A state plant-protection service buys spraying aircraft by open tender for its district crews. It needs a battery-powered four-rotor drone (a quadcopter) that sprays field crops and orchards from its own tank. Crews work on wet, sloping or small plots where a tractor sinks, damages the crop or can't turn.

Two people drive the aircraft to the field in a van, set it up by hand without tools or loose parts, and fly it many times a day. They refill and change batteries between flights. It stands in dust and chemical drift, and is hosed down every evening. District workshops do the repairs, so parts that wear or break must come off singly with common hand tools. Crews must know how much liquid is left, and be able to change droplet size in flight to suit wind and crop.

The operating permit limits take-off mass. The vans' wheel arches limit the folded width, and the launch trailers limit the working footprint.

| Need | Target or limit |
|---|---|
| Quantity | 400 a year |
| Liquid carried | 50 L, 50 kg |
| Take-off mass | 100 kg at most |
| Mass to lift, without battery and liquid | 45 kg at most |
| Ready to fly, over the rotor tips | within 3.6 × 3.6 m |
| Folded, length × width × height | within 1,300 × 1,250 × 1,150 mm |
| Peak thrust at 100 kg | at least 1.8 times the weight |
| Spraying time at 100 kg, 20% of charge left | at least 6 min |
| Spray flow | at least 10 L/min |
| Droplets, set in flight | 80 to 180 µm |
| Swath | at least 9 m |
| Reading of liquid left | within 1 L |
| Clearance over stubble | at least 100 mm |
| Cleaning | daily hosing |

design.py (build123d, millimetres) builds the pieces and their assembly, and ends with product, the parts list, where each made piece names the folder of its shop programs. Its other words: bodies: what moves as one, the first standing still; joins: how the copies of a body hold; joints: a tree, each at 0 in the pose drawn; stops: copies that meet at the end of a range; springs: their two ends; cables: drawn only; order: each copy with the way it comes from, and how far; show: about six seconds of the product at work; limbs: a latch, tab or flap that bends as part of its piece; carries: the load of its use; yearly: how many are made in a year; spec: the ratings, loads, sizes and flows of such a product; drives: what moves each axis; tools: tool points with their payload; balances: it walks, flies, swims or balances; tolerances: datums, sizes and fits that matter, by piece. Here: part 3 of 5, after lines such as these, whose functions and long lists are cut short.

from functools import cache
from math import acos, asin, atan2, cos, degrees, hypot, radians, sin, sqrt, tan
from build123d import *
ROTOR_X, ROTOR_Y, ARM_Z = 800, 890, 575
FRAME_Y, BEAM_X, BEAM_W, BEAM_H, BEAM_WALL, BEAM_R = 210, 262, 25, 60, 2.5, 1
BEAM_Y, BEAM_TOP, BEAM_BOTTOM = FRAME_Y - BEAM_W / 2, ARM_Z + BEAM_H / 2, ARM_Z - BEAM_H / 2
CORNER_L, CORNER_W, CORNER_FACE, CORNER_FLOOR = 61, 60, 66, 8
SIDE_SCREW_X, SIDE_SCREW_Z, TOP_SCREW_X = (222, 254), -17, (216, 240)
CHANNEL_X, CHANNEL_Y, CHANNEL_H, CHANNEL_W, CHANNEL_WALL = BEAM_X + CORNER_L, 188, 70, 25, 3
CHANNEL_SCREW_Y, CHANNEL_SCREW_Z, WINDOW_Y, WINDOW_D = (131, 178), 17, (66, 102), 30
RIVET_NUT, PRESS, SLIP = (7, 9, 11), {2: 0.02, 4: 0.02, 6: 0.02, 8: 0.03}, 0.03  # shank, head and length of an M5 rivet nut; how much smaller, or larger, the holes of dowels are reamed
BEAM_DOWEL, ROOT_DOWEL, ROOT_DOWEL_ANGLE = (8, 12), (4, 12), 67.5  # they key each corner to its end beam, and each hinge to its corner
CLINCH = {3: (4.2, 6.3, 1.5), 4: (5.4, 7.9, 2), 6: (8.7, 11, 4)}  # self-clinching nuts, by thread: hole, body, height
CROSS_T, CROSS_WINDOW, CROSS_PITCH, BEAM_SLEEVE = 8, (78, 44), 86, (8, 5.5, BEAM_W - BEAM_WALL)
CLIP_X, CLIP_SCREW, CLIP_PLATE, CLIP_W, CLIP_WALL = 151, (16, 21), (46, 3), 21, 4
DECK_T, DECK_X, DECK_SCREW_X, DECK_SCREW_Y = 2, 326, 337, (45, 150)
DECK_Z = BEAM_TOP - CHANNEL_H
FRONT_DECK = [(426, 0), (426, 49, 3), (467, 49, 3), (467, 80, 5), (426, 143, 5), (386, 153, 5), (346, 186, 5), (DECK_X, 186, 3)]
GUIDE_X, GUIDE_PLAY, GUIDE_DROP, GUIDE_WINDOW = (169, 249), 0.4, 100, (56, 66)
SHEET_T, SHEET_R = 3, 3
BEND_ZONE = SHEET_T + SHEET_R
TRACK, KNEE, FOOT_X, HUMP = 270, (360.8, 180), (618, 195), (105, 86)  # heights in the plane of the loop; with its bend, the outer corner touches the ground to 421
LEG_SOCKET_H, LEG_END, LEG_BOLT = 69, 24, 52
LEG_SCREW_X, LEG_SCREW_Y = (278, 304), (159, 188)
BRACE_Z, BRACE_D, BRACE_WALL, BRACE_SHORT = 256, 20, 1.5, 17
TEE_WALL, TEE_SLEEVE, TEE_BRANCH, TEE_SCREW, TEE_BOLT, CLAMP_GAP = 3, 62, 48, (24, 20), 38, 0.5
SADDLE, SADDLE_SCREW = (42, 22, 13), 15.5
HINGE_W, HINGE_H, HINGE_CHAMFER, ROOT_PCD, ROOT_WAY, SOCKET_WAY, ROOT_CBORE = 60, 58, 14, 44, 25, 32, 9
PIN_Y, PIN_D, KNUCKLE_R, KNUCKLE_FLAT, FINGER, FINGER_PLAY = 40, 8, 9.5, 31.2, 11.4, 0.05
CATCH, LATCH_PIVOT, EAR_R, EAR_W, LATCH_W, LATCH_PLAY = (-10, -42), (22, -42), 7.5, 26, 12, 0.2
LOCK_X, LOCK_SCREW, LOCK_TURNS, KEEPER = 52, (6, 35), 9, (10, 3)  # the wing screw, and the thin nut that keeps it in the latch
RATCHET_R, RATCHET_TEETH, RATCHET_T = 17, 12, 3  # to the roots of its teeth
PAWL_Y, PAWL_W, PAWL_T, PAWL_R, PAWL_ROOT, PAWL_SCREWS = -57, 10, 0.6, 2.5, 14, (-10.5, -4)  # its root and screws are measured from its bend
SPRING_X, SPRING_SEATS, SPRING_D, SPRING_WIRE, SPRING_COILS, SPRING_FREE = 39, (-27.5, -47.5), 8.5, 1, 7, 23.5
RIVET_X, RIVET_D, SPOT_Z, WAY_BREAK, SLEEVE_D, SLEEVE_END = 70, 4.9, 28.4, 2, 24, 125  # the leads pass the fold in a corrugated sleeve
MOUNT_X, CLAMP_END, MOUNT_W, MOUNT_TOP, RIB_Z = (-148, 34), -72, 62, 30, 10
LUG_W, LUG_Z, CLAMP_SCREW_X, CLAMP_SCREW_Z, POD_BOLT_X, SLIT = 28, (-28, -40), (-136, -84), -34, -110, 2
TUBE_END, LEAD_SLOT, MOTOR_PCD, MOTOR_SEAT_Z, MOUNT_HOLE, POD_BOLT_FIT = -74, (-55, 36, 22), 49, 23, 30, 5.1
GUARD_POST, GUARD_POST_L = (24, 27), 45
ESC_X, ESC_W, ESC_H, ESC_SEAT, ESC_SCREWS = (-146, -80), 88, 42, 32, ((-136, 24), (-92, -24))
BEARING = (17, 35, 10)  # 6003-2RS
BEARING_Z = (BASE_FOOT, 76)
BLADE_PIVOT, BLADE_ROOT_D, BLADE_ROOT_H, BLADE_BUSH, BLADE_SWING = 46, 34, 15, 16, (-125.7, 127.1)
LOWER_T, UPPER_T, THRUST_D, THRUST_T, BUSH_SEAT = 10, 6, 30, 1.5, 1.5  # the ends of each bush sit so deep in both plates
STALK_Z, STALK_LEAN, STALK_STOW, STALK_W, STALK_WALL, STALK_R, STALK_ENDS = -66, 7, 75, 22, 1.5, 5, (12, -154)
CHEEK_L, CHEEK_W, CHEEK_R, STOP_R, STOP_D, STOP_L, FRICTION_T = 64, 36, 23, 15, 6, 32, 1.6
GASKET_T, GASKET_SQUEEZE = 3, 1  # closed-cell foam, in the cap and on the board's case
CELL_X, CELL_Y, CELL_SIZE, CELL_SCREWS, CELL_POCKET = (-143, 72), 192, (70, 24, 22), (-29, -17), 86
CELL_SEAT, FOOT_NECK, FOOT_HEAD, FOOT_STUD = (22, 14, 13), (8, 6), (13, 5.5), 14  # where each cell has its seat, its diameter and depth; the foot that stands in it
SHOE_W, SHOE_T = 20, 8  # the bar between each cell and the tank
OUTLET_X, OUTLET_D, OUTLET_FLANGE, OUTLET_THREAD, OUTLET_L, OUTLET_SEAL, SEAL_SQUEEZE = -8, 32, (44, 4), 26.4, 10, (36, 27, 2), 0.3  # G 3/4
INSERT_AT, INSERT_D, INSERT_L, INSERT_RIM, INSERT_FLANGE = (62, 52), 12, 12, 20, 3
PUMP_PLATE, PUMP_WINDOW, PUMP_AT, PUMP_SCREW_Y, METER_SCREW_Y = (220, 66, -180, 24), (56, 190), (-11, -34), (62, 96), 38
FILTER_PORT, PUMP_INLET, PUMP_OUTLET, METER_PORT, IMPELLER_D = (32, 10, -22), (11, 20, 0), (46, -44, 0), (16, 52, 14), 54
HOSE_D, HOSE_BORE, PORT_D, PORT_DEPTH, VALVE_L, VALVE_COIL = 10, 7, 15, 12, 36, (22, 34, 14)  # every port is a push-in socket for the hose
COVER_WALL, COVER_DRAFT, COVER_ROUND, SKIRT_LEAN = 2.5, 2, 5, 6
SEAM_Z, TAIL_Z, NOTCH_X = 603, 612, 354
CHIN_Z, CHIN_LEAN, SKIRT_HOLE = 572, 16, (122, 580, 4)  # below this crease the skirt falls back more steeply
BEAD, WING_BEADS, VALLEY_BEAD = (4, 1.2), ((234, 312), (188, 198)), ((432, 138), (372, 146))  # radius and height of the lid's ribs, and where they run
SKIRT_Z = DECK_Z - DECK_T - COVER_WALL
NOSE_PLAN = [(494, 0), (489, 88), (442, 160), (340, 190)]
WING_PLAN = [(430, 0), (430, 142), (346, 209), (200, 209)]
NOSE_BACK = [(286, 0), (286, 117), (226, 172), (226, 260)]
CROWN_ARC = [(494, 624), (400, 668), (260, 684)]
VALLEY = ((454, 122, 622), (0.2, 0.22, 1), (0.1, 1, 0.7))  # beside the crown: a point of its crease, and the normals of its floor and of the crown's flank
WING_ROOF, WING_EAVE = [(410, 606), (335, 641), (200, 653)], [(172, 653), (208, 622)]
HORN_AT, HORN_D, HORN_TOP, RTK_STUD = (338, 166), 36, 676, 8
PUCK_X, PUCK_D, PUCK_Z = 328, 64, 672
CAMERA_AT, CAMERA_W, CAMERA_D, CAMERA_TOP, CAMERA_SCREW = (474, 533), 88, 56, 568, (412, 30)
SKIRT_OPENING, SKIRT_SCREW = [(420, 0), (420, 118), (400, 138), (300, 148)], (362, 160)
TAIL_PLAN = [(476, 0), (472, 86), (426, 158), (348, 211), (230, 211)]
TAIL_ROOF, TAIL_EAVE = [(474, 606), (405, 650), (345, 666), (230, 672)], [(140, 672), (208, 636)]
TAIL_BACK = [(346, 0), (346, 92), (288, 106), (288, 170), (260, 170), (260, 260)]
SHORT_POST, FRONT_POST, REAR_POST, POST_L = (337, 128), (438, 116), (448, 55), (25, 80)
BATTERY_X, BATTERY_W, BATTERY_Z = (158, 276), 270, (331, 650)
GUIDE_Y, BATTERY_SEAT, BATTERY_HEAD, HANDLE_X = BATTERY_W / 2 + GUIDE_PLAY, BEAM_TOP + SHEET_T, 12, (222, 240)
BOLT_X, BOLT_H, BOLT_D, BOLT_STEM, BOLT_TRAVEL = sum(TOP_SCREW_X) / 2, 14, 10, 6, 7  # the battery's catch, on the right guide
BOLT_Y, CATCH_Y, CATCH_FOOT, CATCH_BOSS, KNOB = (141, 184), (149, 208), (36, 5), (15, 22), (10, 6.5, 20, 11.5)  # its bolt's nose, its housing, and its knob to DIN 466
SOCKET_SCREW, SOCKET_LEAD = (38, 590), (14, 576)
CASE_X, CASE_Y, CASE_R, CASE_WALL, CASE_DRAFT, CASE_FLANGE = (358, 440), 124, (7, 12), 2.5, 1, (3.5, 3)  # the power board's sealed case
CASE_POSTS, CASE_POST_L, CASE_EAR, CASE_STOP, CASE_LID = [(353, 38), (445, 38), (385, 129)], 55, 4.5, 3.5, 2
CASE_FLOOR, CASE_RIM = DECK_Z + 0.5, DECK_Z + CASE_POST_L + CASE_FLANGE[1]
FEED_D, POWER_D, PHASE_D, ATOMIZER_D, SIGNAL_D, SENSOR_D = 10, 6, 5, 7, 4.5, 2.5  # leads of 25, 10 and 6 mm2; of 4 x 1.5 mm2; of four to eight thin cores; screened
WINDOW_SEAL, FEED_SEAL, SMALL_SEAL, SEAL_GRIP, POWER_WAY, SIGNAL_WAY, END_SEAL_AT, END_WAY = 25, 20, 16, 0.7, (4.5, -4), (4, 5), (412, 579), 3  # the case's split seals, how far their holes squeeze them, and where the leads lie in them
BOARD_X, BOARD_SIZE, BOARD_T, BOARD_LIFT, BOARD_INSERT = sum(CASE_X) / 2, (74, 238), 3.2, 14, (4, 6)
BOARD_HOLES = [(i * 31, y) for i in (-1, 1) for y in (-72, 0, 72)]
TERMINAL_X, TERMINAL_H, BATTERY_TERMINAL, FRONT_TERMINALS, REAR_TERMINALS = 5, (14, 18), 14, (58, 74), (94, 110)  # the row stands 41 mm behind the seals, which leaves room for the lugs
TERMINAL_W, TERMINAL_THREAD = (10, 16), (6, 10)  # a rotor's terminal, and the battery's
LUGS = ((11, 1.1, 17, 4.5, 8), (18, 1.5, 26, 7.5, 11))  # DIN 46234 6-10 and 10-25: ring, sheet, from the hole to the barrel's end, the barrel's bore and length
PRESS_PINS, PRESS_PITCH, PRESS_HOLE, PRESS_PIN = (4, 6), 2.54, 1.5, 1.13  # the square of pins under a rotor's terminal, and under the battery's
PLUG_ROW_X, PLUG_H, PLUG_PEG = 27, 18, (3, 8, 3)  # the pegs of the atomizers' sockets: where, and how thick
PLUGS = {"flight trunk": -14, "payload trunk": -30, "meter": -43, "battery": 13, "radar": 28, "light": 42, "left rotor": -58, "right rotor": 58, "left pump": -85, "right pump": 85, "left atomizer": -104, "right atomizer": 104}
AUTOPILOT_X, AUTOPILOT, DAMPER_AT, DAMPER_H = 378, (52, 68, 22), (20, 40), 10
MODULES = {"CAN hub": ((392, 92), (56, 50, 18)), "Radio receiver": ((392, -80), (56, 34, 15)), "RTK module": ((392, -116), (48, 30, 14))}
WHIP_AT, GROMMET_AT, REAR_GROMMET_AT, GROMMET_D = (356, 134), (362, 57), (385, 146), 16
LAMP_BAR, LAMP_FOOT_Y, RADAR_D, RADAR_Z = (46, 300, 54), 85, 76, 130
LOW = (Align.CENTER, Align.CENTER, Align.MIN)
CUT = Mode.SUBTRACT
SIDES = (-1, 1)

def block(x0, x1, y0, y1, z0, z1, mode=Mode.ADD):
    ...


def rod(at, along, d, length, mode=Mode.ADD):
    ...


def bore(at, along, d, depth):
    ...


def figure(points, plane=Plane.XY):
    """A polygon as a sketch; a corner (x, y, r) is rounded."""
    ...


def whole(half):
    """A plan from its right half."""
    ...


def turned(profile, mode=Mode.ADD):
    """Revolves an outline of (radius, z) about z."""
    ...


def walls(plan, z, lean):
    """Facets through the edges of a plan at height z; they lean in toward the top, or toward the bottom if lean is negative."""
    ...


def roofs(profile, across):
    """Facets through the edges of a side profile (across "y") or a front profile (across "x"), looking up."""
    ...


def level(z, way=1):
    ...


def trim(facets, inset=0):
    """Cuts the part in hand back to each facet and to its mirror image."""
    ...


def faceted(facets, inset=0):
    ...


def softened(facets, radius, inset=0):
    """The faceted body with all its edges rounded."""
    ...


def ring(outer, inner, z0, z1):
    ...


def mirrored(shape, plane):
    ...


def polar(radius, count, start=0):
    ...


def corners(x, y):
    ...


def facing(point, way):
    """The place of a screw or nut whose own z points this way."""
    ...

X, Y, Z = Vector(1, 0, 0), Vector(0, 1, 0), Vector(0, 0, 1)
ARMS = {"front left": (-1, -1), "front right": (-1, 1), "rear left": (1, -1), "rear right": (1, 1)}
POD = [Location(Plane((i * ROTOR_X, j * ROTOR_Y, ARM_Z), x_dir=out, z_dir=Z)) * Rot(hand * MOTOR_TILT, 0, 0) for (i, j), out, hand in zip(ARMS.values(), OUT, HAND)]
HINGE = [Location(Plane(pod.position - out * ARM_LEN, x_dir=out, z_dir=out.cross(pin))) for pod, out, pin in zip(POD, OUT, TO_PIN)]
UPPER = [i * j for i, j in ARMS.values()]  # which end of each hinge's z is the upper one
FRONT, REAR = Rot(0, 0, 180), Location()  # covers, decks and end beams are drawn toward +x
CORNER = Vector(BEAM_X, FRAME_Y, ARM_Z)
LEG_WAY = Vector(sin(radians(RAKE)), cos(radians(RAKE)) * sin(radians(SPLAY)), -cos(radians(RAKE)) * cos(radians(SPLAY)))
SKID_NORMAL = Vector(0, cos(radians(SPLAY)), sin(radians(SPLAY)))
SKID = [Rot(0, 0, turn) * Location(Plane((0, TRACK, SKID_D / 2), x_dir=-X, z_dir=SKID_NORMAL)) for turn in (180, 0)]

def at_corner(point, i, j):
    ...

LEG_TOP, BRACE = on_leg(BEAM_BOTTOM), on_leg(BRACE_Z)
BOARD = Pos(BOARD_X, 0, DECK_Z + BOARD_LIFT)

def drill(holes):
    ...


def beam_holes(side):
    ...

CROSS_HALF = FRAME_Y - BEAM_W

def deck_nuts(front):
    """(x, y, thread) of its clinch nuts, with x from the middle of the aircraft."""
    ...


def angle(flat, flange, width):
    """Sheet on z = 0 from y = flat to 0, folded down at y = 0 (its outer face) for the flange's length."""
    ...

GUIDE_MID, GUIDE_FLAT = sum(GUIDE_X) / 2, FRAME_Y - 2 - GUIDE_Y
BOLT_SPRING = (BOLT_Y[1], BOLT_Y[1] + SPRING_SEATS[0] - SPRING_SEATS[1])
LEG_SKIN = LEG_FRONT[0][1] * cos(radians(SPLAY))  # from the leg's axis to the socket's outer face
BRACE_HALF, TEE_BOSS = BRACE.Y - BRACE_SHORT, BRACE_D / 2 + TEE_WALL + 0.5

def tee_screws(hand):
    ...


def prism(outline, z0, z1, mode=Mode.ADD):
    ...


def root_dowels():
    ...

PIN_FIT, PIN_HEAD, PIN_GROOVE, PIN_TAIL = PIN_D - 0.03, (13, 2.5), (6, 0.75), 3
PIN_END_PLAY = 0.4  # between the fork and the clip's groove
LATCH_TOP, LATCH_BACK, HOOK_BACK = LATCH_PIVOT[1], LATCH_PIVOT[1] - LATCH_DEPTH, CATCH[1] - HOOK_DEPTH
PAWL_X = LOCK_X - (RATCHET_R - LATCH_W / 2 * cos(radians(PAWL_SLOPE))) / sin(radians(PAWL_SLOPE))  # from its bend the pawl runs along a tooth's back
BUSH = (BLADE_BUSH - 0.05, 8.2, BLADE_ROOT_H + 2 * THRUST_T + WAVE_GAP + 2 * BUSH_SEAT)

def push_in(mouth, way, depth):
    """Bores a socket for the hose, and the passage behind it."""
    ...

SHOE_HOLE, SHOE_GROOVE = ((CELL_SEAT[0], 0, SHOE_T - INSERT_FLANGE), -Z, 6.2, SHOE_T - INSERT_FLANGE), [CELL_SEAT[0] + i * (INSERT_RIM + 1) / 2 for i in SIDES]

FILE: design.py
@cache
def make_tank_shoe():
    """It bears along the whole roof of its pocket, and bridges the welded boss, whose rim so sees under 2 MPa."""
    with BuildPart() as shoe:
        Box(CELL_SIZE[0] + 6, SHOE_W, SHOE_T, align=LOW)
        block(*SHOE_GROOVE, -SHOE_W, SHOE_W, SHOE_T - INSERT_FLANGE, SHOE_T, CUT)
        drill([SHOE_HOLE])
    return shoe.part


@cache
def make_tank_foot():
    """A shoulder screw, which holds the shoe to the tank; its head stands in a load cell's seat, under the tip of that cell's screw."""
    (neck, length), (head, height) = FOOT_NECK, FOOT_HEAD
    with BuildPart() as foot:
        turned([(0, -FOOT_STUD), (2.3, -FOOT_STUD), (3, 0.7 - FOOT_STUD), (3, 0), (neck / 2, 0), (neck / 2, length), (head / 2, length), (head / 2, length + height - 1), (head / 2 - 1, length + height), (0, length + height)])
        hexagon(4, length + height - 3, length + height, CUT)
    return foot.part


@cache
def make_outlet_boss():
    (rim, flange), r = OUTLET_FLANGE, OUTLET_THREAD / 2
    with BuildPart() as boss:
        turned([(r, -flange), (rim / 2, -flange), (rim / 2, 0), (OUTLET_D / 2, 0), (OUTLET_D / 2, OUTLET_L - flange - 1), (OUTLET_D / 2 - 1, OUTLET_L - flange), (r, OUTLET_L - flange)])
    return boss.part


@cache
def make_outlet_seal():
    return ring(*OUTLET_SEAL[:2], 0, OUTLET_SEAL[2])


FILTER_FACE = SEAL_SQUEEZE - OUTLET_FLANGE[1] - OUTLET_SEAL[2]


@cache
def make_outlet_filter():
    """It screws into the boss, onto a flat seal. The mesh comes out with the ribbed bowl below, and a sprung poppet then shuts the tank."""
    r, top, (reach, across, z) = OUTLET_THREAD / 2, OUTLET_L - OUTLET_FLANGE[1], FILTER_PORT
    with BuildPart() as outlet:
        turned([(0, -39), (19, -39, 2), (19, -31), (18, -31), (18, -30), (20, -30), (20, FILTER_FACE), (r, FILTER_FACE), (r, top - 1), (r - 1, top), (0, top)])
        hexagon(41, FILTER_FACE - 6, FILTER_FACE)
        for x, y in polar(19, 12):
            rod((x, y, -37), Z, 3, 6)
        for j in SIDES:
            rod((0, j * across, z), X, PORT_D, reach)
        for j in SIDES:
            push_in((reach, j * across, z), -X, reach)
        bore((0, 0, top), -Z, 18, top + 34)
    return outlet.part


def pump_plate_holes():
    return [(x, y, 6.6) for x, y in corners(*INSERT_AT)] + [(i * METER_SCREW_Y, 0, CLINCH[4][0]) for i in SIDES]


def pump_plate_outline():
    width, top, bottom, _ = PUMP_PLATE
    waist = INSERT_AT[0] + 12
    with BuildSketch() as outline:
        add(figure([(i * x, y, r) for i in SIDES for x, y, r in ((width / 2, bottom + BEND_ZONE, 0), (width / 2, bottom + 24, 5), (waist, bottom + 80, 5), (waist, top, 8))[::i]]))
        with Locations((0, (top + bottom) / 2 + 10)):
            RectangleRounded(*PUMP_WINDOW, 12, mode=CUT)
    return outline.sketch


@cache
def make_pump_plate():
    width, _, bottom, foot = PUMP_PLATE
    with BuildPart() as plate:
        add(angle(BEND_ZONE + 0.5, foot + SHEET_T, width).moved(Pos(0, bottom, 0)))
        extrude(pump_plate_outline(), SHEET_T)
        drill([((x, y, 0), Z, size, SHEET_T) for x, y, size in pump_plate_holes()])
        drill([((i * x, bottom, PUMP_AT[0]), Y, 5.5, SHEET_T) for i in SIDES for x in PUMP_SCREW_Y])
    return plate.part


@cache
def make_right_pump():
    """Along x from the aircraft's middle: inlet elbow, volute, motor with its driver and the socket of its lead."""
    top, (elbow, reach, _) = -PUMP_AT[1], PUMP_INLET
    with BuildPart() as pump:
        rod((elbow - 7, 0, 0), X, 14, 43 - elbow)
        rod(PUMP_INLET, -Y, PORT_D, reach - 3)
        rod((36, 0, 0), X, 64, 22)
        rod((58, 0, 0), X, 54, 62)
        rod((120, 0, 0), X, 62, 14)
        rod((134, 0, 0), X, 12, 8)
        block(PUMP_SCREW_Y[0] - 8, PUMP_SCREW_Y[1] + 8, -9, 9, 20, top)
        rod(PUMP_OUTLET, Y, PORT_D, 24)
        for y, z in polar(30, 4, 45):
            rod((112, y, z), X, 9, 22)
        bore((elbow - 5, 0, 0), X, 9, 46 - elbow)
        push_in(PUMP_INLET, -Y, reach)
        bore((40, 0, 0), X, IMPELLER_D + 5, 13)
        push_in(PUMP_OUTLET, Y, 24)
        bore((53, 0, 0), X, 6.06, 64)
        bore((66, 0, 0), X, 27, 40)
        drill([((x, 0, top), -Z, "M5", 9) for x in PUMP_SCREW_Y])
    return pump.part


@cache
def make_left_pump():
    return mirrored(make_right_pump(), Plane.XZ)


@cache
def make_pump_impeller():
    """At 7000 rpm it gives 1.9 bar against a shut valve. At 7 L/min its line takes 1.2: hose 0.45, valve and meter 0.45, filter 0.1, elbow and feed hole 0.2."""
    with BuildPart() as impeller:
        rod((49, 0, 0), X, IMPELLER_D, 3)
        rod((44, 0, 0), X, 6, 72)
        rod((66.05, 0, 0), X, 26, 39.9)
        with BuildSketch(Plane.YZ.offset(42)):
            with PolarLocations(IMPELLER_D / 2 - 10, 6):
                Rectangle(19.8, 2)
        extrude(amount=7)
    return impeller.part


@cache
def make_flow_meter():
    across, reach, height = METER_PORT
    with BuildPart() as meter:
        extrude(figure([(x, y, 6) for x, y in ((-30, -36), (30, -36), (30, 36), (-30, 36))]), 26)
        block(-METER_SCREW_Y - 6, METER_SCREW_Y + 6, -8, 8, 0, 3)
        rod((-30, 22, height), -X, 12, 8)
        for i in SIDES:
            rod((i * across, -reach, height), Y, PORT_D, 2 * reach)
            rod((i * 15, 0, 26), Z, 26, 3)
            for j in SIDES:
                push_in((i * across, j * reach, height), Y * -j, reach)
            bore((i * METER_SCREW_Y, 0, 0), Z, 4.5, 3)
    return meter.part


FOOT_SCREW_Z = CELL_SIZE[2] - FOOT_NECK[1] + 2.7  # just over the foot's head


@cache
def make_load_cell():
    (length, width, height), (x, seat, depth) = CELL_SIZE, CELL_SEAT
    with BuildPart() as cell:
        block(-length / 2, length / 2, -width / 2, width / 2, 0, height - 3)
        block(-10, length / 2, -width / 2, width / 2, 0, 1.5, CUT)
        block(2 * x - length / 2, length / 2, -width / 2, width / 2, height - 3, height)
        for along in (-4, 4):
            bore((along, -width / 2, height / 2 - 1), Y, 11, width)
        for along in CELL_SCREWS:
            bore((along, 0, 0), Z, 5.5, height)
            bore((along, 0, 12), Z, 10, height)
        drill([((x, 0, height), -Z, seat, depth, seat + 2), ((x, -width / 2, FOOT_SCREW_Z), Y, "M5", width)])
    return cell.part


# ---------------------------------------------------------------- covers
# They are drawn toward +x, with their origin on the floor under the middle of the aircraft.
def well(x, y, seat, d, inset):
    """A drafted recess down to a flat seat."""
    return Solid.make_cone(d / 2 + inset, d / 2 + inset + 80 * tan(radians(3)), 80, Plane((x, y, seat - inset)))


def cover_screws(post):
    return [(x, j * y, z + COVER_WALL) for j in SIDES for x, y, z in ((*SHORT_POST, BEAM_TOP + POST_L[0]), (*post, DECK_Z + POST_L[1]))]


def cut_away(plan, z0, z1):
    """All that lies between the middle of the aircraft and this line."""
    with BuildPart() as waste:
        prism(figure(whole([p for p in plan if p[1]] + [(100, plan[-1][1])])), z0, z1)
    return waste.part


def bead(plane, *ends):
    """A low round rib on this plane, between two points of the plan."""
    (radius, height), n = BEAD, plane.z_dir
    a, b = (Vector(x, y, (n.dot(plane.origin) - n.X * x - n.Y * y) / n.Z) - n * (radius - height) for x, y in ends)
    with BuildPart() as rib:
        rod(a, b - a, 2 * radius, (b - a).length)
        fillet(rib.edges().filter_by(GeomType.CIRCLE), radius - 0.5)
        split(bisect_by=plane.offset(-0.5))
    return [rib.part, rib.part.mirror(Plane.XZ)]


@cache
def lid_body(inset):
    low, back, r = level(SEAM_Z - 30, -1), [((190, 0, SEAM_Z), Vector(-1, 0, 0.1))], COVER_ROUND
    arc = Edge.make_three_point_arc(*[(x, 0, z) for x, z in CROWN_ARC])
    with BuildPart() as crown:
        add(faceted(walls(NOSE_PLAN, SEAM_Z, COVER_DRAFT) + roofs(WING_EAVE, "x") + low + [((270, 0, SEAM_Z), Vector(-1, 0, 0.1))], r))
        rod(arc.arc_center - Y * 300, Y, 2 * (arc.radius - r), 600, Mode.INTERSECT)
        offset(amount=r - inset, kind=Kind.ARC)
    with BuildPart() as valley:
        block(200, 600, 0, 300, 500, 800)
        for plane in (Plane(VALLEY[0], z_dir=VALLEY[1]), Plane(VALLEY[0], z_dir=VALLEY[2])):
            split(bisect_by=plane.offset(-inset))
    with BuildPart() as lid:
        add(crown.part)
        add([valley.part, valley.part.mirror(Plane.XZ)], mode=CUT)
        add(softened(walls(WING_PLAN, SEAM_Z, COVER_DRAFT) + roofs(WING_ROOF, "y") + roofs(WING_EAVE, "x") + low + back, r, inset))
        for j in SIDES:
            with BuildPart(mode=Mode.PRIVATE) as horn:
                turned([(0, TAIL_Z), (HORN_D / 2 + 1.5 - inset, TAIL_Z), (HORN_D / 2 - 3 - inset, HORN_TOP - inset, 6 - inset), (0, HORN_TOP - inset)])
            add(horn.part.moved(Pos(HORN_AT[0], j * HORN_AT[1], 0)))
        add([well(*at, 11, inset) for at in cover_screws(FRONT_POST)] + [well(PUCK_X, 0, PUCK_Z, PUCK_D + 2, inset)], mode=CUT)
        for plan in ([(NOSE_BACK[3][0], 0), NOSE_BACK[3], (0, NOSE_BACK[3][1])], NOSE_BACK[:3]):  # its back wall follows the tank
            add(faceted(walls(plan, SEAM_Z, -COVER_DRAFT), -inset), mode=CUT)
        if not inset:
            (x0, x1), lanes = WING_BEADS
            eave = Plane(roofs(WING_EAVE, "x")[0][0], z_dir=roofs(WING_EAVE, "x")[0][1])
            add([rib for y in lanes for rib in bead(eave, (x0, y), (x1, y))] + bead(Plane(VALLEY[0], z_dir=VALLEY[1]), *VALLEY_BEAD))
        split(bisect_by=Plane.XY.offset(SEAM_Z - inset))
    return lid.part


def screw_holes(post):
    return [Solid.make_cylinder(2.25, COVER_WALL + 1, Plane((x, y, z - COVER_WALL - 1))) for x, y, z in cover_screws(post)]


def side_notch():
    return cut_away([(NOTCH_X, 260)], SKIRT_Z - 10, TAIL_Z)


def lid_openings():
    return [side_notch(), *screw_holes(FRONT_POST)]


def shell(outside, room, openings):
    with BuildPart() as cover:
        add(outside)
        add(room, mode=CUT)
        for opening in openings:
            add(opening, mode=CUT)
    return cover.part


@cache
def make_nose_lid():
    return shell(lid_body(0), lid_body(COVER_WALL), lid_openings())


SKIRT_WALLS = walls(NOSE_PLAN, SEAM_Z, -SKIRT_LEAN)


@cache
def skirt_body(inset):
    ends = level(SKIRT_Z, -1) + level(SEAM_Z + 30)
    with BuildPart() as skirt:
        chin = [(Vector(point) - Vector(n.X, n.Y, 0) * n.Z * (CHIN_Z - SEAM_Z) - Z * (SEAM_Z - CHIN_Z), steep) for (point, n), (_, steep) in zip(SKIRT_WALLS, walls(NOSE_PLAN, SEAM_Z, -CHIN_LEAN))]
        for facets, back in ((SKIRT_WALLS + chin, 330), (walls(WING_PLAN, SEAM_Z, -SKIRT_LEAN), 320)):
            add(softened(facets + ends + [((back, 0, SEAM_Z), Vector(-1, 0, -0.05))], COVER_ROUND, inset))
        split(bisect_by=Plane.XY.offset(SEAM_Z + inset), keep=Keep.BOTTOM)
    return skirt.part


def skirt_screws():
    return [(x, j * y) for x, y in (FRONT_POST, SKIRT_SCREW) for j in SIDES]


def skirt_openings():
    w, top = CAMERA_W / 2 + 1.5, CAMERA_TOP + 2
    with BuildPart() as camera:
        extrude(figure([(-w - 2, SKIRT_Z - 5), (w + 2, SKIRT_Z - 5), (w, top, 6), (-w, top, 6)], Plane.YZ.offset(SKIRT_OPENING[0][0] - 10)), 100)
    return [cut_away(SKIRT_OPENING, SKIRT_Z - 5, DECK_Z), cut_away([(NOTCH_X, 260)], SKIRT_Z - 5, SEAM_Z + 5), camera.part,
            *[Solid.make_cylinder(2.25, COVER_WALL + 1, Plane((x, y, SKIRT_Z))) for x, y in skirt_screws()]]


def skirt_holes():
    (point, n), (y, z, d) = SKIRT_WALLS[1], SKIRT_HOLE
    at = Vector((n.dot(Vector(point)) - n.Y * y - n.Z * z) / n.X, y, z)
    return [(at_corner(at, 1, j), at_corner(-n.normalized(), 1, j), d, COVER_WALL) for j in SIDES]


@cache
def skirt_moulding():
    return shell(skirt_body(0), skirt_body(COVER_WALL), skirt_openings())


@cache
def make_nose_skirt():
    with BuildPart() as skirt:
        add(skirt_moulding())
        drill(skirt_holes())
    return skirt.part


@cache
def tail_body(inset):
    bevel = [((TAIL_PLAN[2][0] - 4, TAIL_PLAN[2][1] - 4, SEAM_Z + 4), Vector(0.5, 0.42, 0.76))]
    with BuildPart() as cover:
        add(softened(walls(TAIL_PLAN, DECK_Z, COVER_DRAFT) + roofs(TAIL_ROOF, "y") + roofs(TAIL_EAVE, "x") + bevel + level(DECK_Z - 40, -1) + [((230, 0, DECK_Z), Vector(-1, 0, 0.05))], 2 * COVER_ROUND, inset))
        add([well(*at, 11, inset) for at in cover_screws(REAR_POST)], mode=CUT)
        split(bisect_by=Plane.XY.offset(DECK_Z - DECK_T - inset))
    return cover.part


def tail_openings():
    return [cut_away(TAIL_BACK, SKIRT_Z - 10, HORN_TOP + 30), side_notch(), *screw_holes(REAR_POST)]


@cache
def make_tail_cover():
    return shell(tail_body(0), tail_body(COVER_WALL), tail_openings())


# ---------------------------------------------------------------- electrics
TERMINALS = [(j * BATTERY_TERMINAL, 1) for j in SIDES] + [(j * y, 0) for j in SIDES for y in FRONT_TERMINALS + REAR_TERMINALS]  # where, and which size

@cache
def make_power_board():
    with BuildPart() as board:
        with BuildSketch():
            RectangleRounded(*BOARD_SIZE, 8)
            with Locations(*BOARD_HOLES):
                Circle(1.6, mode=CUT)
            for y, size in TERMINALS:
                with Locations((TERMINAL_X, y)):
                    with GridLocations(PRESS_PITCH, PRESS_PITCH, PRESS_PINS[size], PRESS_PINS[size]):
                        Circle(PRESS_HOLE / 2, mode=CUT)
            with Locations(*[(PLUG_ROW_X + PLUG_PEG[0], i * PLUGS["right atomizer"] + j * PLUG_PEG[1]) for i, j in corners(1, 1)]):
                Circle(PLUG_PEG[2] / 2, mode=CUT)
        extrude(amount=BOARD_T)
    return board.part


@cache
def make_terminal(size):
    """Origin on the board's top. The corners of its square pins bite into the plated holes."""
    with BuildPart() as terminal:
        Box(TERMINAL_W[size], TERMINAL_W[size], TERMINAL_H[size], align=LOW)
        with BuildSketch():
            with GridLocations(PRESS_PITCH, PRESS_PITCH, PRESS_PINS[size], PRESS_PINS[size]):
                Rectangle(PRESS_PIN, PRESS_PIN)
        extrude(amount=-BOARD_T - 0.8)
        bore((0, 0, TERMINAL_H[size]), -Z, TERMINAL_THREAD[size], TERMINAL_H[size] - 2)
    return terminal.part


def barrel_end(size):
    """From the middle of a lug's underside."""
    _, sheet, reach, inner, _ = LUGS[size]
    return Vector(-reach, 0, inner / 2 + sheet)


@cache
def make_cable_lug(size):
    (eye, sheet, reach, inner, length), end = LUGS[size], barrel_end(size)
    with BuildPart() as cable_lug:
        Cylinder(eye / 2, sheet, align=LOW)
        block(length - reach, 0, -inner / 2, inner / 2, 0, sheet)
        rod(end, X, inner + 2 * sheet, length)
        bore(end, X, inner, length)
        bore((0, 0, 0), Z, TERMINAL_THREAD[size] + 0.5, sheet)
    return cable_lug.part


CASE_SCREWS, CASE_TOP = [(x, j * y) for x, y in CASE_POSTS for j in SIDES], CASE_RIM + GASKET_T - GASKET_SQUEEZE


def case_plan(inset):
    return figure(whole([(CASE_X[1] - inset, CASE_Y - inset, CASE_R[1] - inset), (CASE_X[0] + inset, CASE_Y - inset, CASE_R[0] - inset)]))


def case_flange():
    with BuildSketch() as flange:
        add(case_plan(-CASE_FLANGE[0]))
        with Locations(*CASE_SCREWS):
            Circle(CASE_EAR)
    return flange.sketch


def case_body(inset):
    with BuildPart() as body:
        extrude(case_plan(inset).moved(Pos(0, 0, CASE_RIM)), CASE_RIM - CASE_FLOOR - inset, dir=-Z, taper=CASE_DRAFT)
        fillet(body.edges().group_by(Axis.Z)[0], CASE_WALL + 1 - inset)
    return body.part


def case_holes():
    """For the seals: in line with the end beam's windows and the battery's leads, and one at each end."""
    def sunk(z):
        return (CASE_RIM - z) * tan(radians(CASE_DRAFT))

    front = [(y, ARM_Z, WINDOW_SEAL) for y in WINDOW_Y] + [(*SOCKET_LEAD, FEED_SEAL)]
    holes = [((CASE_X[0] + sunk(z), j * y, z), X, d, CASE_WALL) for y, z, d in front for j in SIDES]
    return holes + [((END_SEAL_AT[0], j * (CASE_Y - sunk(END_SEAL_AT[1])), END_SEAL_AT[1]), Y * -j, SMALL_SEAL, CASE_WALL) for j in SIDES]


@cache
def case_moulding():
    floor, seat = CASE_FLOOR + CASE_WALL, DECK_Z + BOARD_LIFT
    with BuildPart() as case:
        add(case_body(0))
        prism(case_flange(), CASE_RIM - CASE_FLANGE[1], CASE_RIM)
        add(case_body(CASE_WALL), mode=CUT)
        for x, y in BOARD_HOLES:
            add(Solid.make_cone(BOARD_INSERT[0] + 0.3, BOARD_INSERT[0], seat - floor, Plane((BOARD_X + x, y, floor))))
            bore((BOARD_X + x, y, seat), -Z, BOARD_INSERT[0], seat - floor)
        for x, y in CASE_SCREWS:  # the lid stops on these, and so squeezes its gasket by a third
            rod((x, y, CASE_RIM), Z, 2 * CASE_STOP, CASE_TOP - CASE_RIM)
            bore((x, y, CASE_TOP), -Z, 4.5, CASE_TOP - CASE_RIM + CASE_FLANGE[1])
    return case.part


@cache
def make_board_case():
    """It hangs by its flange on six posts, so that no screw goes through its wall."""
    with BuildPart() as case:
        add(case_moulding())
        for point, way, d, depth in case_holes():
            bore(Vector(point) - way, way, d, depth + 2)
    return case.part


@cache
def make_case_gasket():
    with BuildPart() as gasket:
        with BuildSketch():
            add(case_plan(-CASE_FLANGE[0]))
            add(case_plan(CASE_WALL), mode=CUT)
            with Locations(*CASE_SCREWS):
                Circle(CASE_STOP + 0.3, mode=CUT)
        extrude(amount=GASKET_T)
    return gasket.part


@cache
def make_case_lid():
    with BuildPart() as lid:
        prism(case_flange(), 0, CASE_LID)
        drill([((x, y, 0), Z, 4.5, CASE_LID) for x, y in CASE_SCREWS])
    return lid.part


def window_ways(left, right):
    """For a rotor's two leads, and over them two others."""
    return [(i * POWER_WAY[0], POWER_WAY[1], POWER_D) for i in SIDES] + [(i * SIGNAL_WAY[0], SIGNAL_WAY[1], d) for i, d in zip(SIDES, (left, right))]


SEALS = {"Window seal": (WINDOW_SEAL, window_ways(SIGNAL_D, SIGNAL_D)), "Left arm seal": (WINDOW_SEAL, window_ways(ATOMIZER_D, SIGNAL_D)), "Right arm seal": (WINDOW_SEAL, window_ways(SIGNAL_D, ATOMIZER_D)),
         "Battery lead seal": (FEED_SEAL, [(0, 0, FEED_D)]), "End seal": (SMALL_SEAL, [(i * END_WAY, 0, SIGNAL_D) for i in SIDES])}


@cache
def make_cable_seal(name):
    """Split, so that leads go in with their plugs and lugs on; it seals them and takes their pull."""
    hole, ways = SEALS[name]
    r, waist, tip = hole / 2, hole / 2 + SEAL_GRIP, CASE_WALL + 2
    with BuildPart() as seal:
        turned([(0, -2), (r + 2, -2), (r + 2, 0), (waist, 0), (waist, CASE_WALL), (waist + 0.7, CASE_WALL), (r - 0.3, tip), (0, tip)])
        drill([((x, y, -2), Z, d, CASE_WALL + 4) for x, y, d in ways])
    return seal.part


@cache
def make_board_insert():
    return ring(BOARD_INSERT[0], 3, -BOARD_INSERT[1], 0)


PLUG_X, PLUG_TOP, BLADE, CONTACT = 300, 612, (12, 60, 26), (8, 22)  # the battery's blade, the top of its socket
BLADE_PLAY, PLUG_CHAMFER = 1, 2  # the pins float as far, so that the guides alone take the battery's loads


@cache
def make_battery():
    """It hangs by its head on the guides, which lie between its side ribs; the ribs are pointed below."""
    (x0, x1), w, (z0, z1), seat = BATTERY_X, BATTERY_W / 2, BATTERY_Z, BATTERY_SEAT
    front, rear, side, ledge = GUIDE_X[0] - GUIDE_PLAY, GUIDE_X[1] + GUIDE_PLAY, w + BATTERY_HEAD, seat + BOLT_H - BOLT_D / 2 - 0.2
    with BuildPart() as pack:
        extrude(figure([(x0 + 9, z0, 4), (x1, z0, 4), (x1, seat), (x0, seat), (x0, z0 + 120)], Plane.XZ), w, both=True)
        trim([((0, w - 5, z0), Vector(0, 1, -0.5))])
        for rib in ([(x0 + 2, z0 + 125), (front - 6, z0 + 125), (front, z0 + 150), (front, seat), (x0 + 2, seat)], [(x1 - 6, z0 + 12), (rear + 8, z0 + 12), (rear, z0 + 40), (rear, seat), (x1 - 6, seat)]):
            extrude(figure(rib, Plane.XZ), w + 5, both=True)
        extrude(figure([(-side, seat), (side, seat), (side, z1 - 14, 4), (w - 4, z1, 4), (4 - w, z1, 4), (-side, z1 - 14, 4)], Plane.YZ.offset(x0)), x1 - x0)
        for notch in ([(BOLT_Y[0] - 1, seat), (side, seat), (side, ledge - 1)], [(BOLT_Y[0] - 1, ledge), (side, ledge), (side, ledge + BOLT_D + 2), (BOLT_Y[0] - 1, ledge + BOLT_D + 2)]):
            extrude(figure(notch, Plane.YZ.offset(BOLT_X)), BOLT_D / 2 + 2, both=True, mode=CUT)
        block(HANDLE_X[0] - 26, HANDLE_X[1] + 10, -70, 70, z1 - 20, z1, CUT)
        extrude(figure([(-92, z1), (-70, z1), (-58, z1 + 8, 6), (58, z1 + 8, 6), (70, z1), (92, z1), (66, z1 + 18, 10), (-66, z1 + 18, 10)], Plane.YZ.offset(HANDLE_X[0])), HANDLE_X[1] - HANDLE_X[0])
        extrude(figure([(x1 - 24, PLUG_TOP), (CHANNEL_X + 8, PLUG_TOP), (CHANNEL_X + 8, z1 - 8, 3), (CHANNEL_X - 8, z1 + 6, 3), (x1 - 24, z1 + 6, 3)], Plane.XZ), 48, both=True)
        block(PLUG_X - BLADE[0] / 2, PLUG_X + BLADE[0] / 2, -BLADE[1] / 2, BLADE[1] / 2, PLUG_TOP - BLADE[2], PLUG_TOP)
        chamfer(pack.faces().sort_by_distance((PLUG_X, 0, PLUG_TOP - BLADE[2]))[0].edges(), PLUG_CHAMFER / 2)
        drill([((PLUG_X, j * SOCKET_LEAD[0], PLUG_TOP - BLADE[2]), Z, *CONTACT, CONTACT[0] + 1) for j in SIDES])
    return pack.part


SLOT_FLOOR = PLUG_TOP - BLADE[2] - 2


@cache
def make_battery_socket():
    with BuildPart() as socket:
        block(BATTERY_X[1] + 6, CHANNEL_X, -48, 48, PLUG_TOP - 52, PLUG_TOP - 0.5)
        with BuildSketch(Plane((PLUG_X, 0, SLOT_FLOOR))):
            Rectangle(BLADE[0] + 2 * BLADE_PLAY, BLADE[1] + 2 * BLADE_PLAY)
        extrude(amount=PLUG_TOP - SLOT_FLOOR, mode=CUT)
        chamfer(socket.faces().sort_by(Axis.Z)[-1].inner_wires()[0].edges(), PLUG_CHAMFER)
        for j in SIDES:
            bore((CHANNEL_X, j * SOCKET_SCREW[0], SOCKET_SCREW[1]), -X, 5, 11)
            rod((CHANNEL_X, j * SOCKET_LEAD[0], SOCKET_LEAD[1]), X, 14, 8)
    return socket.part


@cache
def make_socket_contact():
    with BuildPart() as pin:
        turned([(0, 0), (CONTACT[0] / 2, 0), (CONTACT[0] / 2, CONTACT[1] - 3), (CONTACT[0] / 2 - PLUG_CHAMFER, CONTACT[1]), (0, CONTACT[1])])
    return pin.part


def sockets(width):
    count = int(width // 10)
    return [(i * 8, 9 * k - 4.5 * (count - 1)) for i in SIDES for k in range(count)]


def cased(length, width, height, ear=0):
    """A cased board with two rows of keyed sockets; with ears it is screwed down at both ends."""
    with BuildPart() as case:
        with BuildSketch():
            RectangleRounded(length - 4 * ear, width, 3)
        extrude(amount=height)
        chamfer(case.edges().group_by(Axis.Z)[-1], 1)
        with Locations(*[(x, y, height) for x, y in sockets(width)]):
            Box(10, 6, 8, mode=CUT)
        if ear:
            block(-length / 2, length / 2, -5, 5, 0, 3)
            drill([((i * (length / 2 - ear), 0, 0), Z, 3.4, 3) for i in SIDES])
    return case.part


@cache
def make_module(name):
    return cased(*MODULES[name][1], ear=4)


@cache
def make_flight_controller():
    with BuildPart() as unit:
        add(cased(*AUTOPILOT))
        block(-26, 26, -DAMPER_AT[1] - 5, DAMPER_AT[1] + 5, 0, 3)
        drill([((x, y, 0), Z, 3.4, 3) for x, y in corners(*DAMPER_AT)])
    return unit.part


@cache
def make_damper():
    with BuildPart() as damper:
        turned([(0, -5), (1.5, -5), (1.5, 0), (5, 0), (4, DAMPER_H / 2), (5, DAMPER_H), (1.5, DAMPER_H), (1.5, DAMPER_H - 4), (0, DAMPER_H - 4)])
    return damper.part


@cache
def make_rtk_antenna():
    with BuildPart() as antenna:
        turned([(0, -RTK_STUD), (3, -RTK_STUD), (3, 0), (9.5, 0), (9.5, 56, 4), (0, 56)])
    return antenna.part


@cache
def make_gnss_puck():
    with BuildPart() as puck:
        turned([(0, 0), (PUCK_D / 2, 0), (PUCK_D / 2, 15, 5), (0, 17)])
    return puck.part


@cache
def make_whip_antenna():
    with BuildPart() as whip:
        turned([(0, 9), (3, 9), (3, 0), (5.5, 0), (5.5, -22), (4.5, -24), (4.5, -102, 3), (0, -102)])
    return whip.part


def grommet(hole, wall):
    with BuildPart() as rubber:
        r = hole / 2
        turned([(r - 2, -2), (r + 2, -2), (r + 2, 0), (r, 0), (r, wall), (r + 2, wall), (r + 2, wall + 2), (r - 2, wall + 2)])
    return rubber.part


@cache
def make_grommet():
    return grommet(GROMMET_D, DECK_T)


@cache
def make_window_grommet():
    return grommet(WINDOW_D, CHANNEL_WALL)


@cache
def make_camera_yoke():
    """Origin on the tilt axis; the servo lies in one cheek."""
    r, w, top, deck = CAMERA_D / 2, CAMERA_W / 2, CAMERA_TOP - CAMERA_AT[1], DECK_Z - CAMERA_AT[1]
    back = FRONT_DECK[0][0] + 1 - CAMERA_AT[0]
    with BuildPart() as yoke:
        extrude(figure([(back, -r - 4, 6), (r - 4, -r - 4, 22), (r - 4, top, 16), (back, top, 4)], Plane.XZ), w, both=True)
        fillet(yoke.edges().group_by(Axis.Y)[0] + yoke.edges().group_by(Axis.Y)[-1], 3)
        bore((0, 9 - w, 0), Y, CAMERA_D + 2, CAMERA_W - 18)
        block(-8, r, 9 - w, w - 9, -r - 5, 18, CUT)
        bore((0, 3 - w, 0), Y, 10.06, CAMERA_W - 6)
        block(CAMERA_SCREW[0] - 6 - CAMERA_AT[0], back, -CAMERA_SCREW[1] - 6, CAMERA_SCREW[1] + 6, deck, deck + 3)
        drill([((CAMERA_SCREW[0] - CAMERA_AT[0], j * CAMERA_SCREW[1], deck), Z, 4.5, 3) for j in SIDES])
    return yoke.part


@cache
def make_camera_head():
    r, w = CAMERA_D / 2, CAMERA_W / 2 - 9.1
    with BuildPart() as head:
        rod((0, -w, 0), Y, CAMERA_D, 2 * w)
        rod((0, -w - 5, 0), Y, 10, 2 * w + 10)
        for y, d in ((-22, 15), (0, 19), (22, 15)):
            bore((r, y, 0), -X, d, 4)
    return head.part


@cache
def make_light_bar():
    """Origin on the brace's axis; it shines toward +x."""
    (depth, width, height), foot = LAMP_BAR, SADDLE[2]
    with BuildPart() as lamp:
        extrude(figure([(-8, foot + 19, 3), (6, foot + 12, 3), (depth - 8, foot + 12, 2), (depth - 8, foot + 12 + height, 2), (6, foot + 12 + height, 3), (-8, foot + 5 + height, 3)], Plane.XZ), width / 2, both=True)
        block(depth - 11, depth - 8, 6 - width / 2, width / 2 - 6, foot + 16, foot + 8 + height, CUT)
        for k in range(5):
            block(-8, 0, 6 - width / 2, width / 2 - 6, foot + 23 + 7 * k, foot + 27 + 7 * k, CUT)
        for j in SIDES:
            block(-SADDLE[0] / 2, SADDLE[0] / 2, j * LAMP_FOOT_Y - 9, j * LAMP_FOOT_Y + 9, foot, foot + 14)
            drill([((i * SADDLE_SCREW, j * LAMP_FOOT_Y, foot), Z, "M4", 11) for i in SIDES])
    return lamp.part


@cache
def make_light_reflector():
    (depth, width, height), foot = LAMP_BAR, SADDLE[2]
    middle = foot + 12 + height / 2
    with BuildPart() as reflector:
        block(depth - 11, depth - 8, 6 - width / 2, width / 2 - 6, foot + 16, foot + 8 + height)
        with BuildSketch(Plane.YZ.offset(depth - 8)):
            with Locations((0, middle)):
                with GridLocations(15, 14, 6, 3):
                    Circle(6)
                with GridLocations(190, 21, 2, 2):
                    RectangleRounded(88, 17, 4)
        extrude(amount=-2, mode=CUT)
    return reflector.part


@cache
def make_front_radar():
    r, top, end = RADAR_D / 2, -SADDLE[2], RADAR_Z - BRACE_Z
    with BuildPart() as radar:
        turned([(0, end), (r - 2, end, 6), (r - 1, end + 62), (r + 1, end + 64), (r + 1, top - 16, 4), (r - 10, top - 12), (0, top - 12)])
        block(-SADDLE[0] / 2, SADDLE[0] / 2, -14, 14, top - 12, top)
        drill([((i * SADDLE_SCREW, 0, top), -Z, "M4", 11) for i in SIDES])
    return radar.part


@cache
def make_rear_radar():
    foot = SADDLE[2]
    with BuildPart() as radar:
        extrude(figure([(x, z, 6) for x, z in ((-36, foot + 10), (36, foot + 10), (36, foot + 62), (-36, foot + 62))], Plane.YZ.offset(-12)), 22)
        block(-SADDLE[0] / 2, SADDLE[0] / 2, -12, 12, foot, foot + 14)
        drill([((i * SADDLE_SCREW, 0, foot), Z, "M4", 11) for i in SIDES])
    return radar.part


# ---------------------------------------------------------------- standard parts
PITCH = {3: 0.5, 4: 0.7, 5: 0.8, 6: 1, 8: 1.25, 10: 1.5, OUTLET_THREAD: 1.814}
CAP_HEADS = {3: (5.5, 2.5), 4: (7, 3), 5: (8.5, 4), 6: (10, 5), 8: (13, 6), 10: (16, 8)}  # ISO 4762: head, key
BUTTON_HEADS = {3: (5.7, 1.65, 2), 4: (7.6, 2.2, 2.5), 5: (9.5, 2.75, 3), 6: (10.5, 3.3, 4), 8: (14, 4.4, 5)}  # ISO 7380: head, height, key
NUTS = {4: (7, 3.2, 5), 5: (8, 4.7, 6.2), 6: (10, 5.2, 7)}  # ISO 10511: flats, hexagon's height, height


def hexagon(flats, z0, z1, mode=Mode.ADD):
    return prism(figure(polar(flats / sqrt(3), 6)), z0, z1, mode)


@cache
def make_screw(standard):
    kind, size = standard.split()
    d, length = map(int, size[1:].split("x"))
    shank = [(d / 2, 0), (d / 2, 0.12 * d - length), (0.38 * d, -length), (0, -length)]
    with BuildPart() as screw:
        if kind == "ISO4762":
            (head, key), height = CAP_HEADS[d], d
            turned([(0, height), (0.45 * head, height), (head / 2, 0.9 * height), (head / 2, 0), *shank])
        else:
            head, height, key = BUTTON_HEADS[d]
            turned([(0, height), (0.6 * key, height), (0.36 * head, 0.68 * height), (head / 2, 0.15 * height), (head / 2, 0), *shank])
        hexagon(key, 0.45 * height, height, CUT)
    return screw.part


@cache
def make_nut(d):
    flats, body, height = NUTS[d]
    with BuildPart() as nut:
        hexagon(flats, 0, body)
        rod((0, 0, body), Z, 0.93 * flats, height - body)
        bore((0, 0, 0), Z, d, height)
    return nut.part


@cache
def make_clinch_nut(d):
    hole, body, height = CLINCH[d]
    with BuildPart() as nut:
        turned([(d / 2, -0.9), (hole / 2, -0.9), (hole / 2, 0), (body / 2, 0), (body / 2, height), (d / 2, height)])
    return nut.part


@cache
def make_post(d, length, stud):
    """A hexagon spacer, tapped at the top, with a stud or a second thread below."""
    with BuildPart() as post:
        hexagon({3: 5.5, 4: 7}[d], 0, length)
        bore((0, 0, length), -Z, d, min(12, length - 3))
        rod((0, 0, 0), -Z, d, stud) if stud else bore((0, 0, 0), Z, d, 12)
    return post.part


@cache
def make_rivet_nut():
    shank, head, length = RIVET_NUT
    with BuildPart() as nut:
        turned([(2.5, 0), (head / 2, 0), (shank / 2, (shank - head) / 2), (shank / 2, -length), (2.5, -length)])
    return nut.part


@cache
def make_dowel(d, length):
    with BuildPart() as dowel:
        Cylinder(d / 2, length, align=LOW)
        chamfer(dowel.edges().filter_by(GeomType.CIRCLE), d / 10)
    return dowel.part


@cache
def make_e_clip():
    with BuildPart() as clip:
        add(ring(12, PIN_GROOVE[0], 0, 0.7))
        prism(figure([(0, -2.6), (2, -2.6), (7, -3.2), (7, 3.2), (2, 2.6), (0, 2.6)]), 0, 0.7, CUT)
    return clip.part


@cache
def make_bearing_inner():
    return ring(22.8, BEARING[0], 0, BEARING[2])


@cache
def make_bearing_outer():
    with BuildPart() as outer:
        add(ring(BEARING[1], 29.2, 0, BEARING[2]))
        add(ring(29.2, 22.9, 0.3, BEARING[2] - 0.3))
    return outer.part


@cache
def make_friction_washer():
    return ring(12, 6.4, 0, FRICTION_T)


# ---------------------------------------------------------------- where each copy stands
FLIP = Rot(180, 0, 0)
QUARTERS = list(ARMS.values())
BRACE_ENDS = [(i, j, at_corner(BRACE, i, j)) for i, j in QUARTERS]
TEE_NORMAL = [Y.cross(at_corner(LEG_WAY, i, 1)).normalized() * -i for i, _ in QUARTERS]  # outward from the aircraft's middle
TEE = {hand: [Location(Plane(end, x_dir=Y * -j, z_dir=normal * (-hand * i * j))) for (i, j, end), normal in zip(BRACE_ENDS, TEE_NORMAL)] for hand in SIDES}
CLIPS = [Location(Plane((i * CLIP_X, j * FRAME_Y, ARM_Z), x_dir=X * (-i * j), z_dir=Y * j)) for i, j in QUARTERS]
FRONT_BRACE, REAR_BRACE = (end * Pos(BRACE.X, 0, BRACE_Z) for end in (FRONT, REAR))
SADDLED = [FRONT_BRACE * Pos(0, -LAMP_FOOT_Y, 0), FRONT_BRACE * Pos(0, LAMP_FOOT_Y, 0), FRONT_BRACE * FLIP, REAR_BRACE]  # z points to what they carry
PIN_TOP, CATCH_TOP, PIVOT_TOP = ([hinge * Pos(*at, up * grip / 2) * Rot(0, 0, 180 * (at[1] < 0)) * Rot(0, 90 - 90 * up, 0) for hinge, up in zip(HINGE, UPPER)] for at, grip in (((0, PIN_Y), HINGE_H), (CATCH, EAR_W), (LATCH_PIVOT, EAR_W)))
CHEEK_FRAME = [pod * Pos(0, 0, STALK_Z) for pod in POD[2:]]
LOCKS = [hinge * Location(Plane((LOCK_X, -SPOT_Z - LOCK_SCREW[1], 0), x_dir=X, z_dir=-Y)) for hinge in HINGE]
PAWLS = [hinge * Pos(PAWL_X, PAWL_Y, LATCH_W / 2) for hinge in HINGE]
SEAT = BLADE_ROOT_H / 2
BUSH_TOP = BUSH[2] - SEAT - THRUST_T - 2 * BUSH_SEAT  # the upper plate's underside
BOLT = facing((BOLT_X, 0, BATTERY_SEAT + BOLT_H), Y)
CASE_SEALS = [Location(Plane(point, x_dir=Z.cross(way), z_dir=way)) for point, way, *_ in case_holes()]
TERMINAL_FEET = [[BOARD * Pos(TERMINAL_X, y, BOARD_T) for y, its in TERMINALS if its == size] for size in (0, 1)]

PLACES = {
    "Left beam": [Pos(0, -BEAM_Y, ARM_Z)],
    "Right beam": [Pos(0, BEAM_Y, ARM_Z)],
    "Corner block": [end * Pos(CORNER) for end in (FRONT, REAR)],
    "Corner block mirrored": [end * Pos(at_corner(CORNER, 1, -1)) for end in (FRONT, REAR)],
    "End beam": [end * Pos(CHANNEL_X, 0, BEAM_TOP - CHANNEL_H / 2) for end in (FRONT, REAR)],
    "Cross member": [Location(Plane((CLIP_X - CLIP_SCREW[0] - CROSS_T / 2, 0, ARM_Z), x_dir=Y, z_dir=X))],
    "Beam screw": [facing((i * x, j * FRAME_Y, ARM_Z + SIDE_SCREW_Z), Y * j) for j in SIDES for i in SIDES for x in SIDE_SCREW_X]
                  + [Pos(i * x, j * BEAM_Y, BEAM_TOP + SHEET_T * (i > 0)) for j in SIDES for i in SIDES for x in TOP_SCREW_X if min(i, j) < 0],
    "End beam screw": [facing((i * (CHANNEL_X + CHANNEL_WALL), j * y, ARM_Z + k * CHANNEL_SCREW_Z), X * i) for i, j in QUARTERS for y in CHANNEL_SCREW_Y for k in SIDES],
    "Beam dowel": [facing((i * (CHANNEL_X + CHANNEL_WALL - BEAM_DOWEL[1]), j * y, ARM_Z), X * i) for i, j in QUARTERS for y in CHANNEL_SCREW_Y],
    "Beam nut": [end * Pos(x, j * y, z) * turn for end in (FRONT, REAR) for j in SIDES
                 for x, y, z, turn in (*[(DECK_SCREW_X, y, DECK_Z + CHANNEL_WALL, Location()) for y in DECK_SCREW_Y], (*SHORT_POST, BEAM_TOP - CHANNEL_WALL, FLIP))],
    "Antenna nut": [FRONT * Pos(HORN_AT[0], j * HORN_AT[1], BEAM_TOP - CHANNEL_WALL) * FLIP for j in SIDES],
    "Window grommet": [end * facing((CHANNEL_X, j * y, ARM_Z), X) for end in (FRONT, REAR) for j in SIDES for y in WINDOW_Y],
    "Rivet nut": [Pos(0, j * BEAM_Y, ARM_Z) * facing(point, -way) for j in SIDES for point, way, size, *_ in beam_holes(j) if size == RIVET_NUT[0]],
    "Arm clip": CLIPS,
    "Clip screw": [facing((i * CLIP_X + x, j * (FRAME_Y + CLIP_PLATE[1]), ARM_Z + z), Y * j) for i, j in QUARTERS for x, z in corners(*CLIP_SCREW) if not i > 0 > x],
    "Beam sleeve": [facing((CLIP_X - CLIP_SCREW[0], j * (CROSS_HALF + BEAM_WALL), ARM_Z + z), Y * j) for j, z in corners(1, CLIP_SCREW[1])],
    "Cross member screw": [facing((CLIP_X - CLIP_SCREW[0], j * (FRAME_Y + CLIP_PLATE[1]), ARM_Z + z), Y * j) for j, z in corners(1, CLIP_SCREW[1])],
    "Battery guide": [Pos(GUIDE_MID, j * GUIDE_Y, BEAM_TOP) * Rot(0, 0, 90 - 90 * j) for j in SIDES],
    "Catch housing": [Pos(BOLT_X, 0, BATTERY_SEAT)],
    "Catch bolt": [BOLT],
    "Catch spring": [BOLT * Pos(0, 0, BOLT_SPRING[0])],
    "Catch knob": [BOLT * Pos(0, 0, CATCH_Y[1])],
    "Catch screw": [Pos(x, BEAM_Y, BATTERY_SEAT + CATCH_FOOT[1]) for x in TOP_SCREW_X],
    "Front deck": [FRONT * Pos(DECK_X, 0, DECK_Z - DECK_T)],
    "Rear deck": [REAR * Pos(DECK_X, 0, DECK_Z - DECK_T)],
    "Front deck nut": [FRONT * Pos(x, y, DECK_Z - DECK_T) * FLIP for x, y, thread in deck_nuts(True) if thread == 3],
    "Rear deck nut": [REAR * Pos(x, y, DECK_Z - DECK_T) * FLIP for x, y, _ in deck_nuts(False)],
    "Skirt nut": [FRONT * Pos(SKIRT_SCREW[0], j * SKIRT_SCREW[1], DECK_Z) for j in SIDES],
    "Camera nut": [FRONT * Pos(CAMERA_SCREW[0], j * CAMERA_SCREW[1], DECK_Z - DECK_T) * FLIP for j in SIDES],
    "Deck screw": [end * Pos(DECK_SCREW_X, j * y, DECK_Z - DECK_T) * FLIP for end in (FRONT, REAR) for j in SIDES for y in DECK_SCREW_Y],
    "Grommet": [end * Pos(x, j * y, DECK_Z - DECK_T) for end, (x, y) in ((FRONT, GROMMET_AT), (REAR, REAR_GROMMET_AT)) for j in SIDES],

    "Skid": SKID,
    "Road strap": [at * Pos(0, HUMP[1], 0) for at in SKID],
    "Leg socket": [end * Pos(LEG_TOP) for end in (FRONT, REAR)],
    "Leg socket mirrored": [end * Pos(at_corner(LEG_TOP, 1, -1)) for end in (FRONT, REAR)],
    "Leg bolt": [facing(at_corner(LEG_TOP + LEG_WAY * LEG_BOLT + SKID_NORMAL * LEG_SKIN, i, j), at_corner(SKID_NORMAL, i, j)) for i, j in QUARTERS],
    "Leg screw": [Pos(i * x, j * y, BEAM_BOTTOM + CORNER_FLOOR) for i, j in QUARTERS for x in LEG_SCREW_X for y in LEG_SCREW_Y],
    "Brace": [Location(Plane(end.position, x_dir=normal, z_dir=Y)) for end, normal in zip((FRONT_BRACE, REAR_BRACE), TEE_NORMAL[::2])],
    "Tee half": TEE[1],
    "Tee half mirrored": TEE[-1],
    "Tee screw": [TEE[-i * j][k] * Pos(x, y, CLAMP_GAP + TEE_WALL) for k, (i, j) in enumerate(QUARTERS) for x, y in tee_screws(-i * j)],
    "Tee nut": [TEE[-i * j][k] * Pos(x, y, -CLAMP_GAP - TEE_WALL) * FLIP for k, (i, j) in enumerate(QUARTERS) for x, y in tee_screws(-i * j)],
    "Brace bolt": [TEE[-i * j][k] * Pos(TEE_BOLT, 0, TEE_BOSS) for k, (i, j) in enumerate(QUARTERS)],
    "Brace nut": [TEE[-i * j][k] * Pos(TEE_BOLT, 0, -TEE_BOSS) * FLIP for k, (i, j) in enumerate(QUARTERS)],
    "Saddle": [at * Rot(90 * k, 0, 0) for at in SADDLED for k in (1, -1)],
    "Saddle screw": [at * Pos(i * SADDLE_SCREW, 0, -SADDLE[2]) * FLIP for at in SADDLED for i in SIDES],
    "Light bar": [FRONT_BRACE],
    "Light reflector": [FRONT_BRACE],
    "Front radar": [FRONT_BRACE],
    "Rear radar": [REAR_BRACE],

    "Hinge root": HINGE,
    "Root screw": [hinge * facing((-ROOT_CBORE, y, z), X) for hinge in HINGE for y, z in polar(ROOT_PCD / 2, 4, 45)],
    "Root dowel": [hinge * facing(Vector(point) + way * depth, -way) for hinge in HINGE for point, way, _, depth in root_dowels()],
    "Catch pin": CATCH_TOP,
    "Hinge pin": PIN_TOP,
    "Pin clip": [top * Pos(0, 0, -grip - PIN_END_PLAY - 0.72) for tops, grip in ((PIN_TOP, HINGE_H), (CATCH_TOP, EAR_W), (PIVOT_TOP, EAR_W)) for top in tops],
    "Arm socket": HINGE,
    "Latch": HINGE,
    "Latch pin": PIVOT_TOP,
    "Lock screw": LOCKS,
    "Lock wheel": [lock * Pos(0, 0, -RATCHET_T) for lock in LOCKS],
    "Keeper nut": [hinge * facing((LOCK_X, LATCH_TOP + LOCK_TURNS * PITCH[LOCK_SCREW[0]], 0), Y) for hinge in HINGE],
    "Lock pawl": PAWLS,
    "Pawl screw": [pawl * Pos(x, 0, PAWL_T) for pawl in PAWLS for x in PAWL_SCREWS],
    "Latch spring": [hinge * facing((SPRING_X, SPRING_SEATS[0], 0), -Y) for hinge in HINGE],
    "Front tube": POD[:2],
    "Rear tube": POD[2:],
    "Tube rivet": [hinge * facing((RIVET_X, 0, k * SPOT_Z), Z * k) for hinge in HINGE for k in SIDES],

    "Motor mount": POD,
    "Mount bolt": [pod * facing((POD_BOLT_X, -MOUNT_W / 2, 0), -Y) for pod in POD],
    "Mount nut": [pod * facing((POD_BOLT_X, MOUNT_W / 2, 0), Y) for pod in POD],
    "Clamp screw": [pod * facing((x, -LUG_W / 2, CLAMP_SCREW_Z), -Y) for pod in POD for x in CLAMP_SCREW_X],
    "Motor base": POD,
    "Motor screw": [pod * Pos(x, y, MOTOR_SEAT_Z) * FLIP for pod in POD for x, y in polar(MOTOR_PCD / 2, 4, 45)],
    "Motor stator": POD,
    "Bearing outer": [pod * Pos(0, 0, z) for pod in POD for z in BEARING_Z],
    "Bearing inner": [pod * Pos(0, 0, z) for pod in POD for z in BEARING_Z],
    "Outer spacer": [pod * Pos(0, 0, BEARING_Z[0] + BEARING[2]) for pod in POD],
    "Inner spacer": [pod * Pos(0, 0, BEARING_Z[0] + BEARING[2]) for pod in POD],
    "Speed controller": POD,
    "Controller screw": [pod * Pos(x, y, MOUNT_TOP + ESC_SEAT) for pod in POD for x, y in ESC_SCREWS],
    "Guard post": [pod * Pos(x, y, RIB_Z) * FLIP for pod in POD for x, y in corners(*GUARD_POST)],
    "Pod guard": POD,
    "Pod collar": POD,
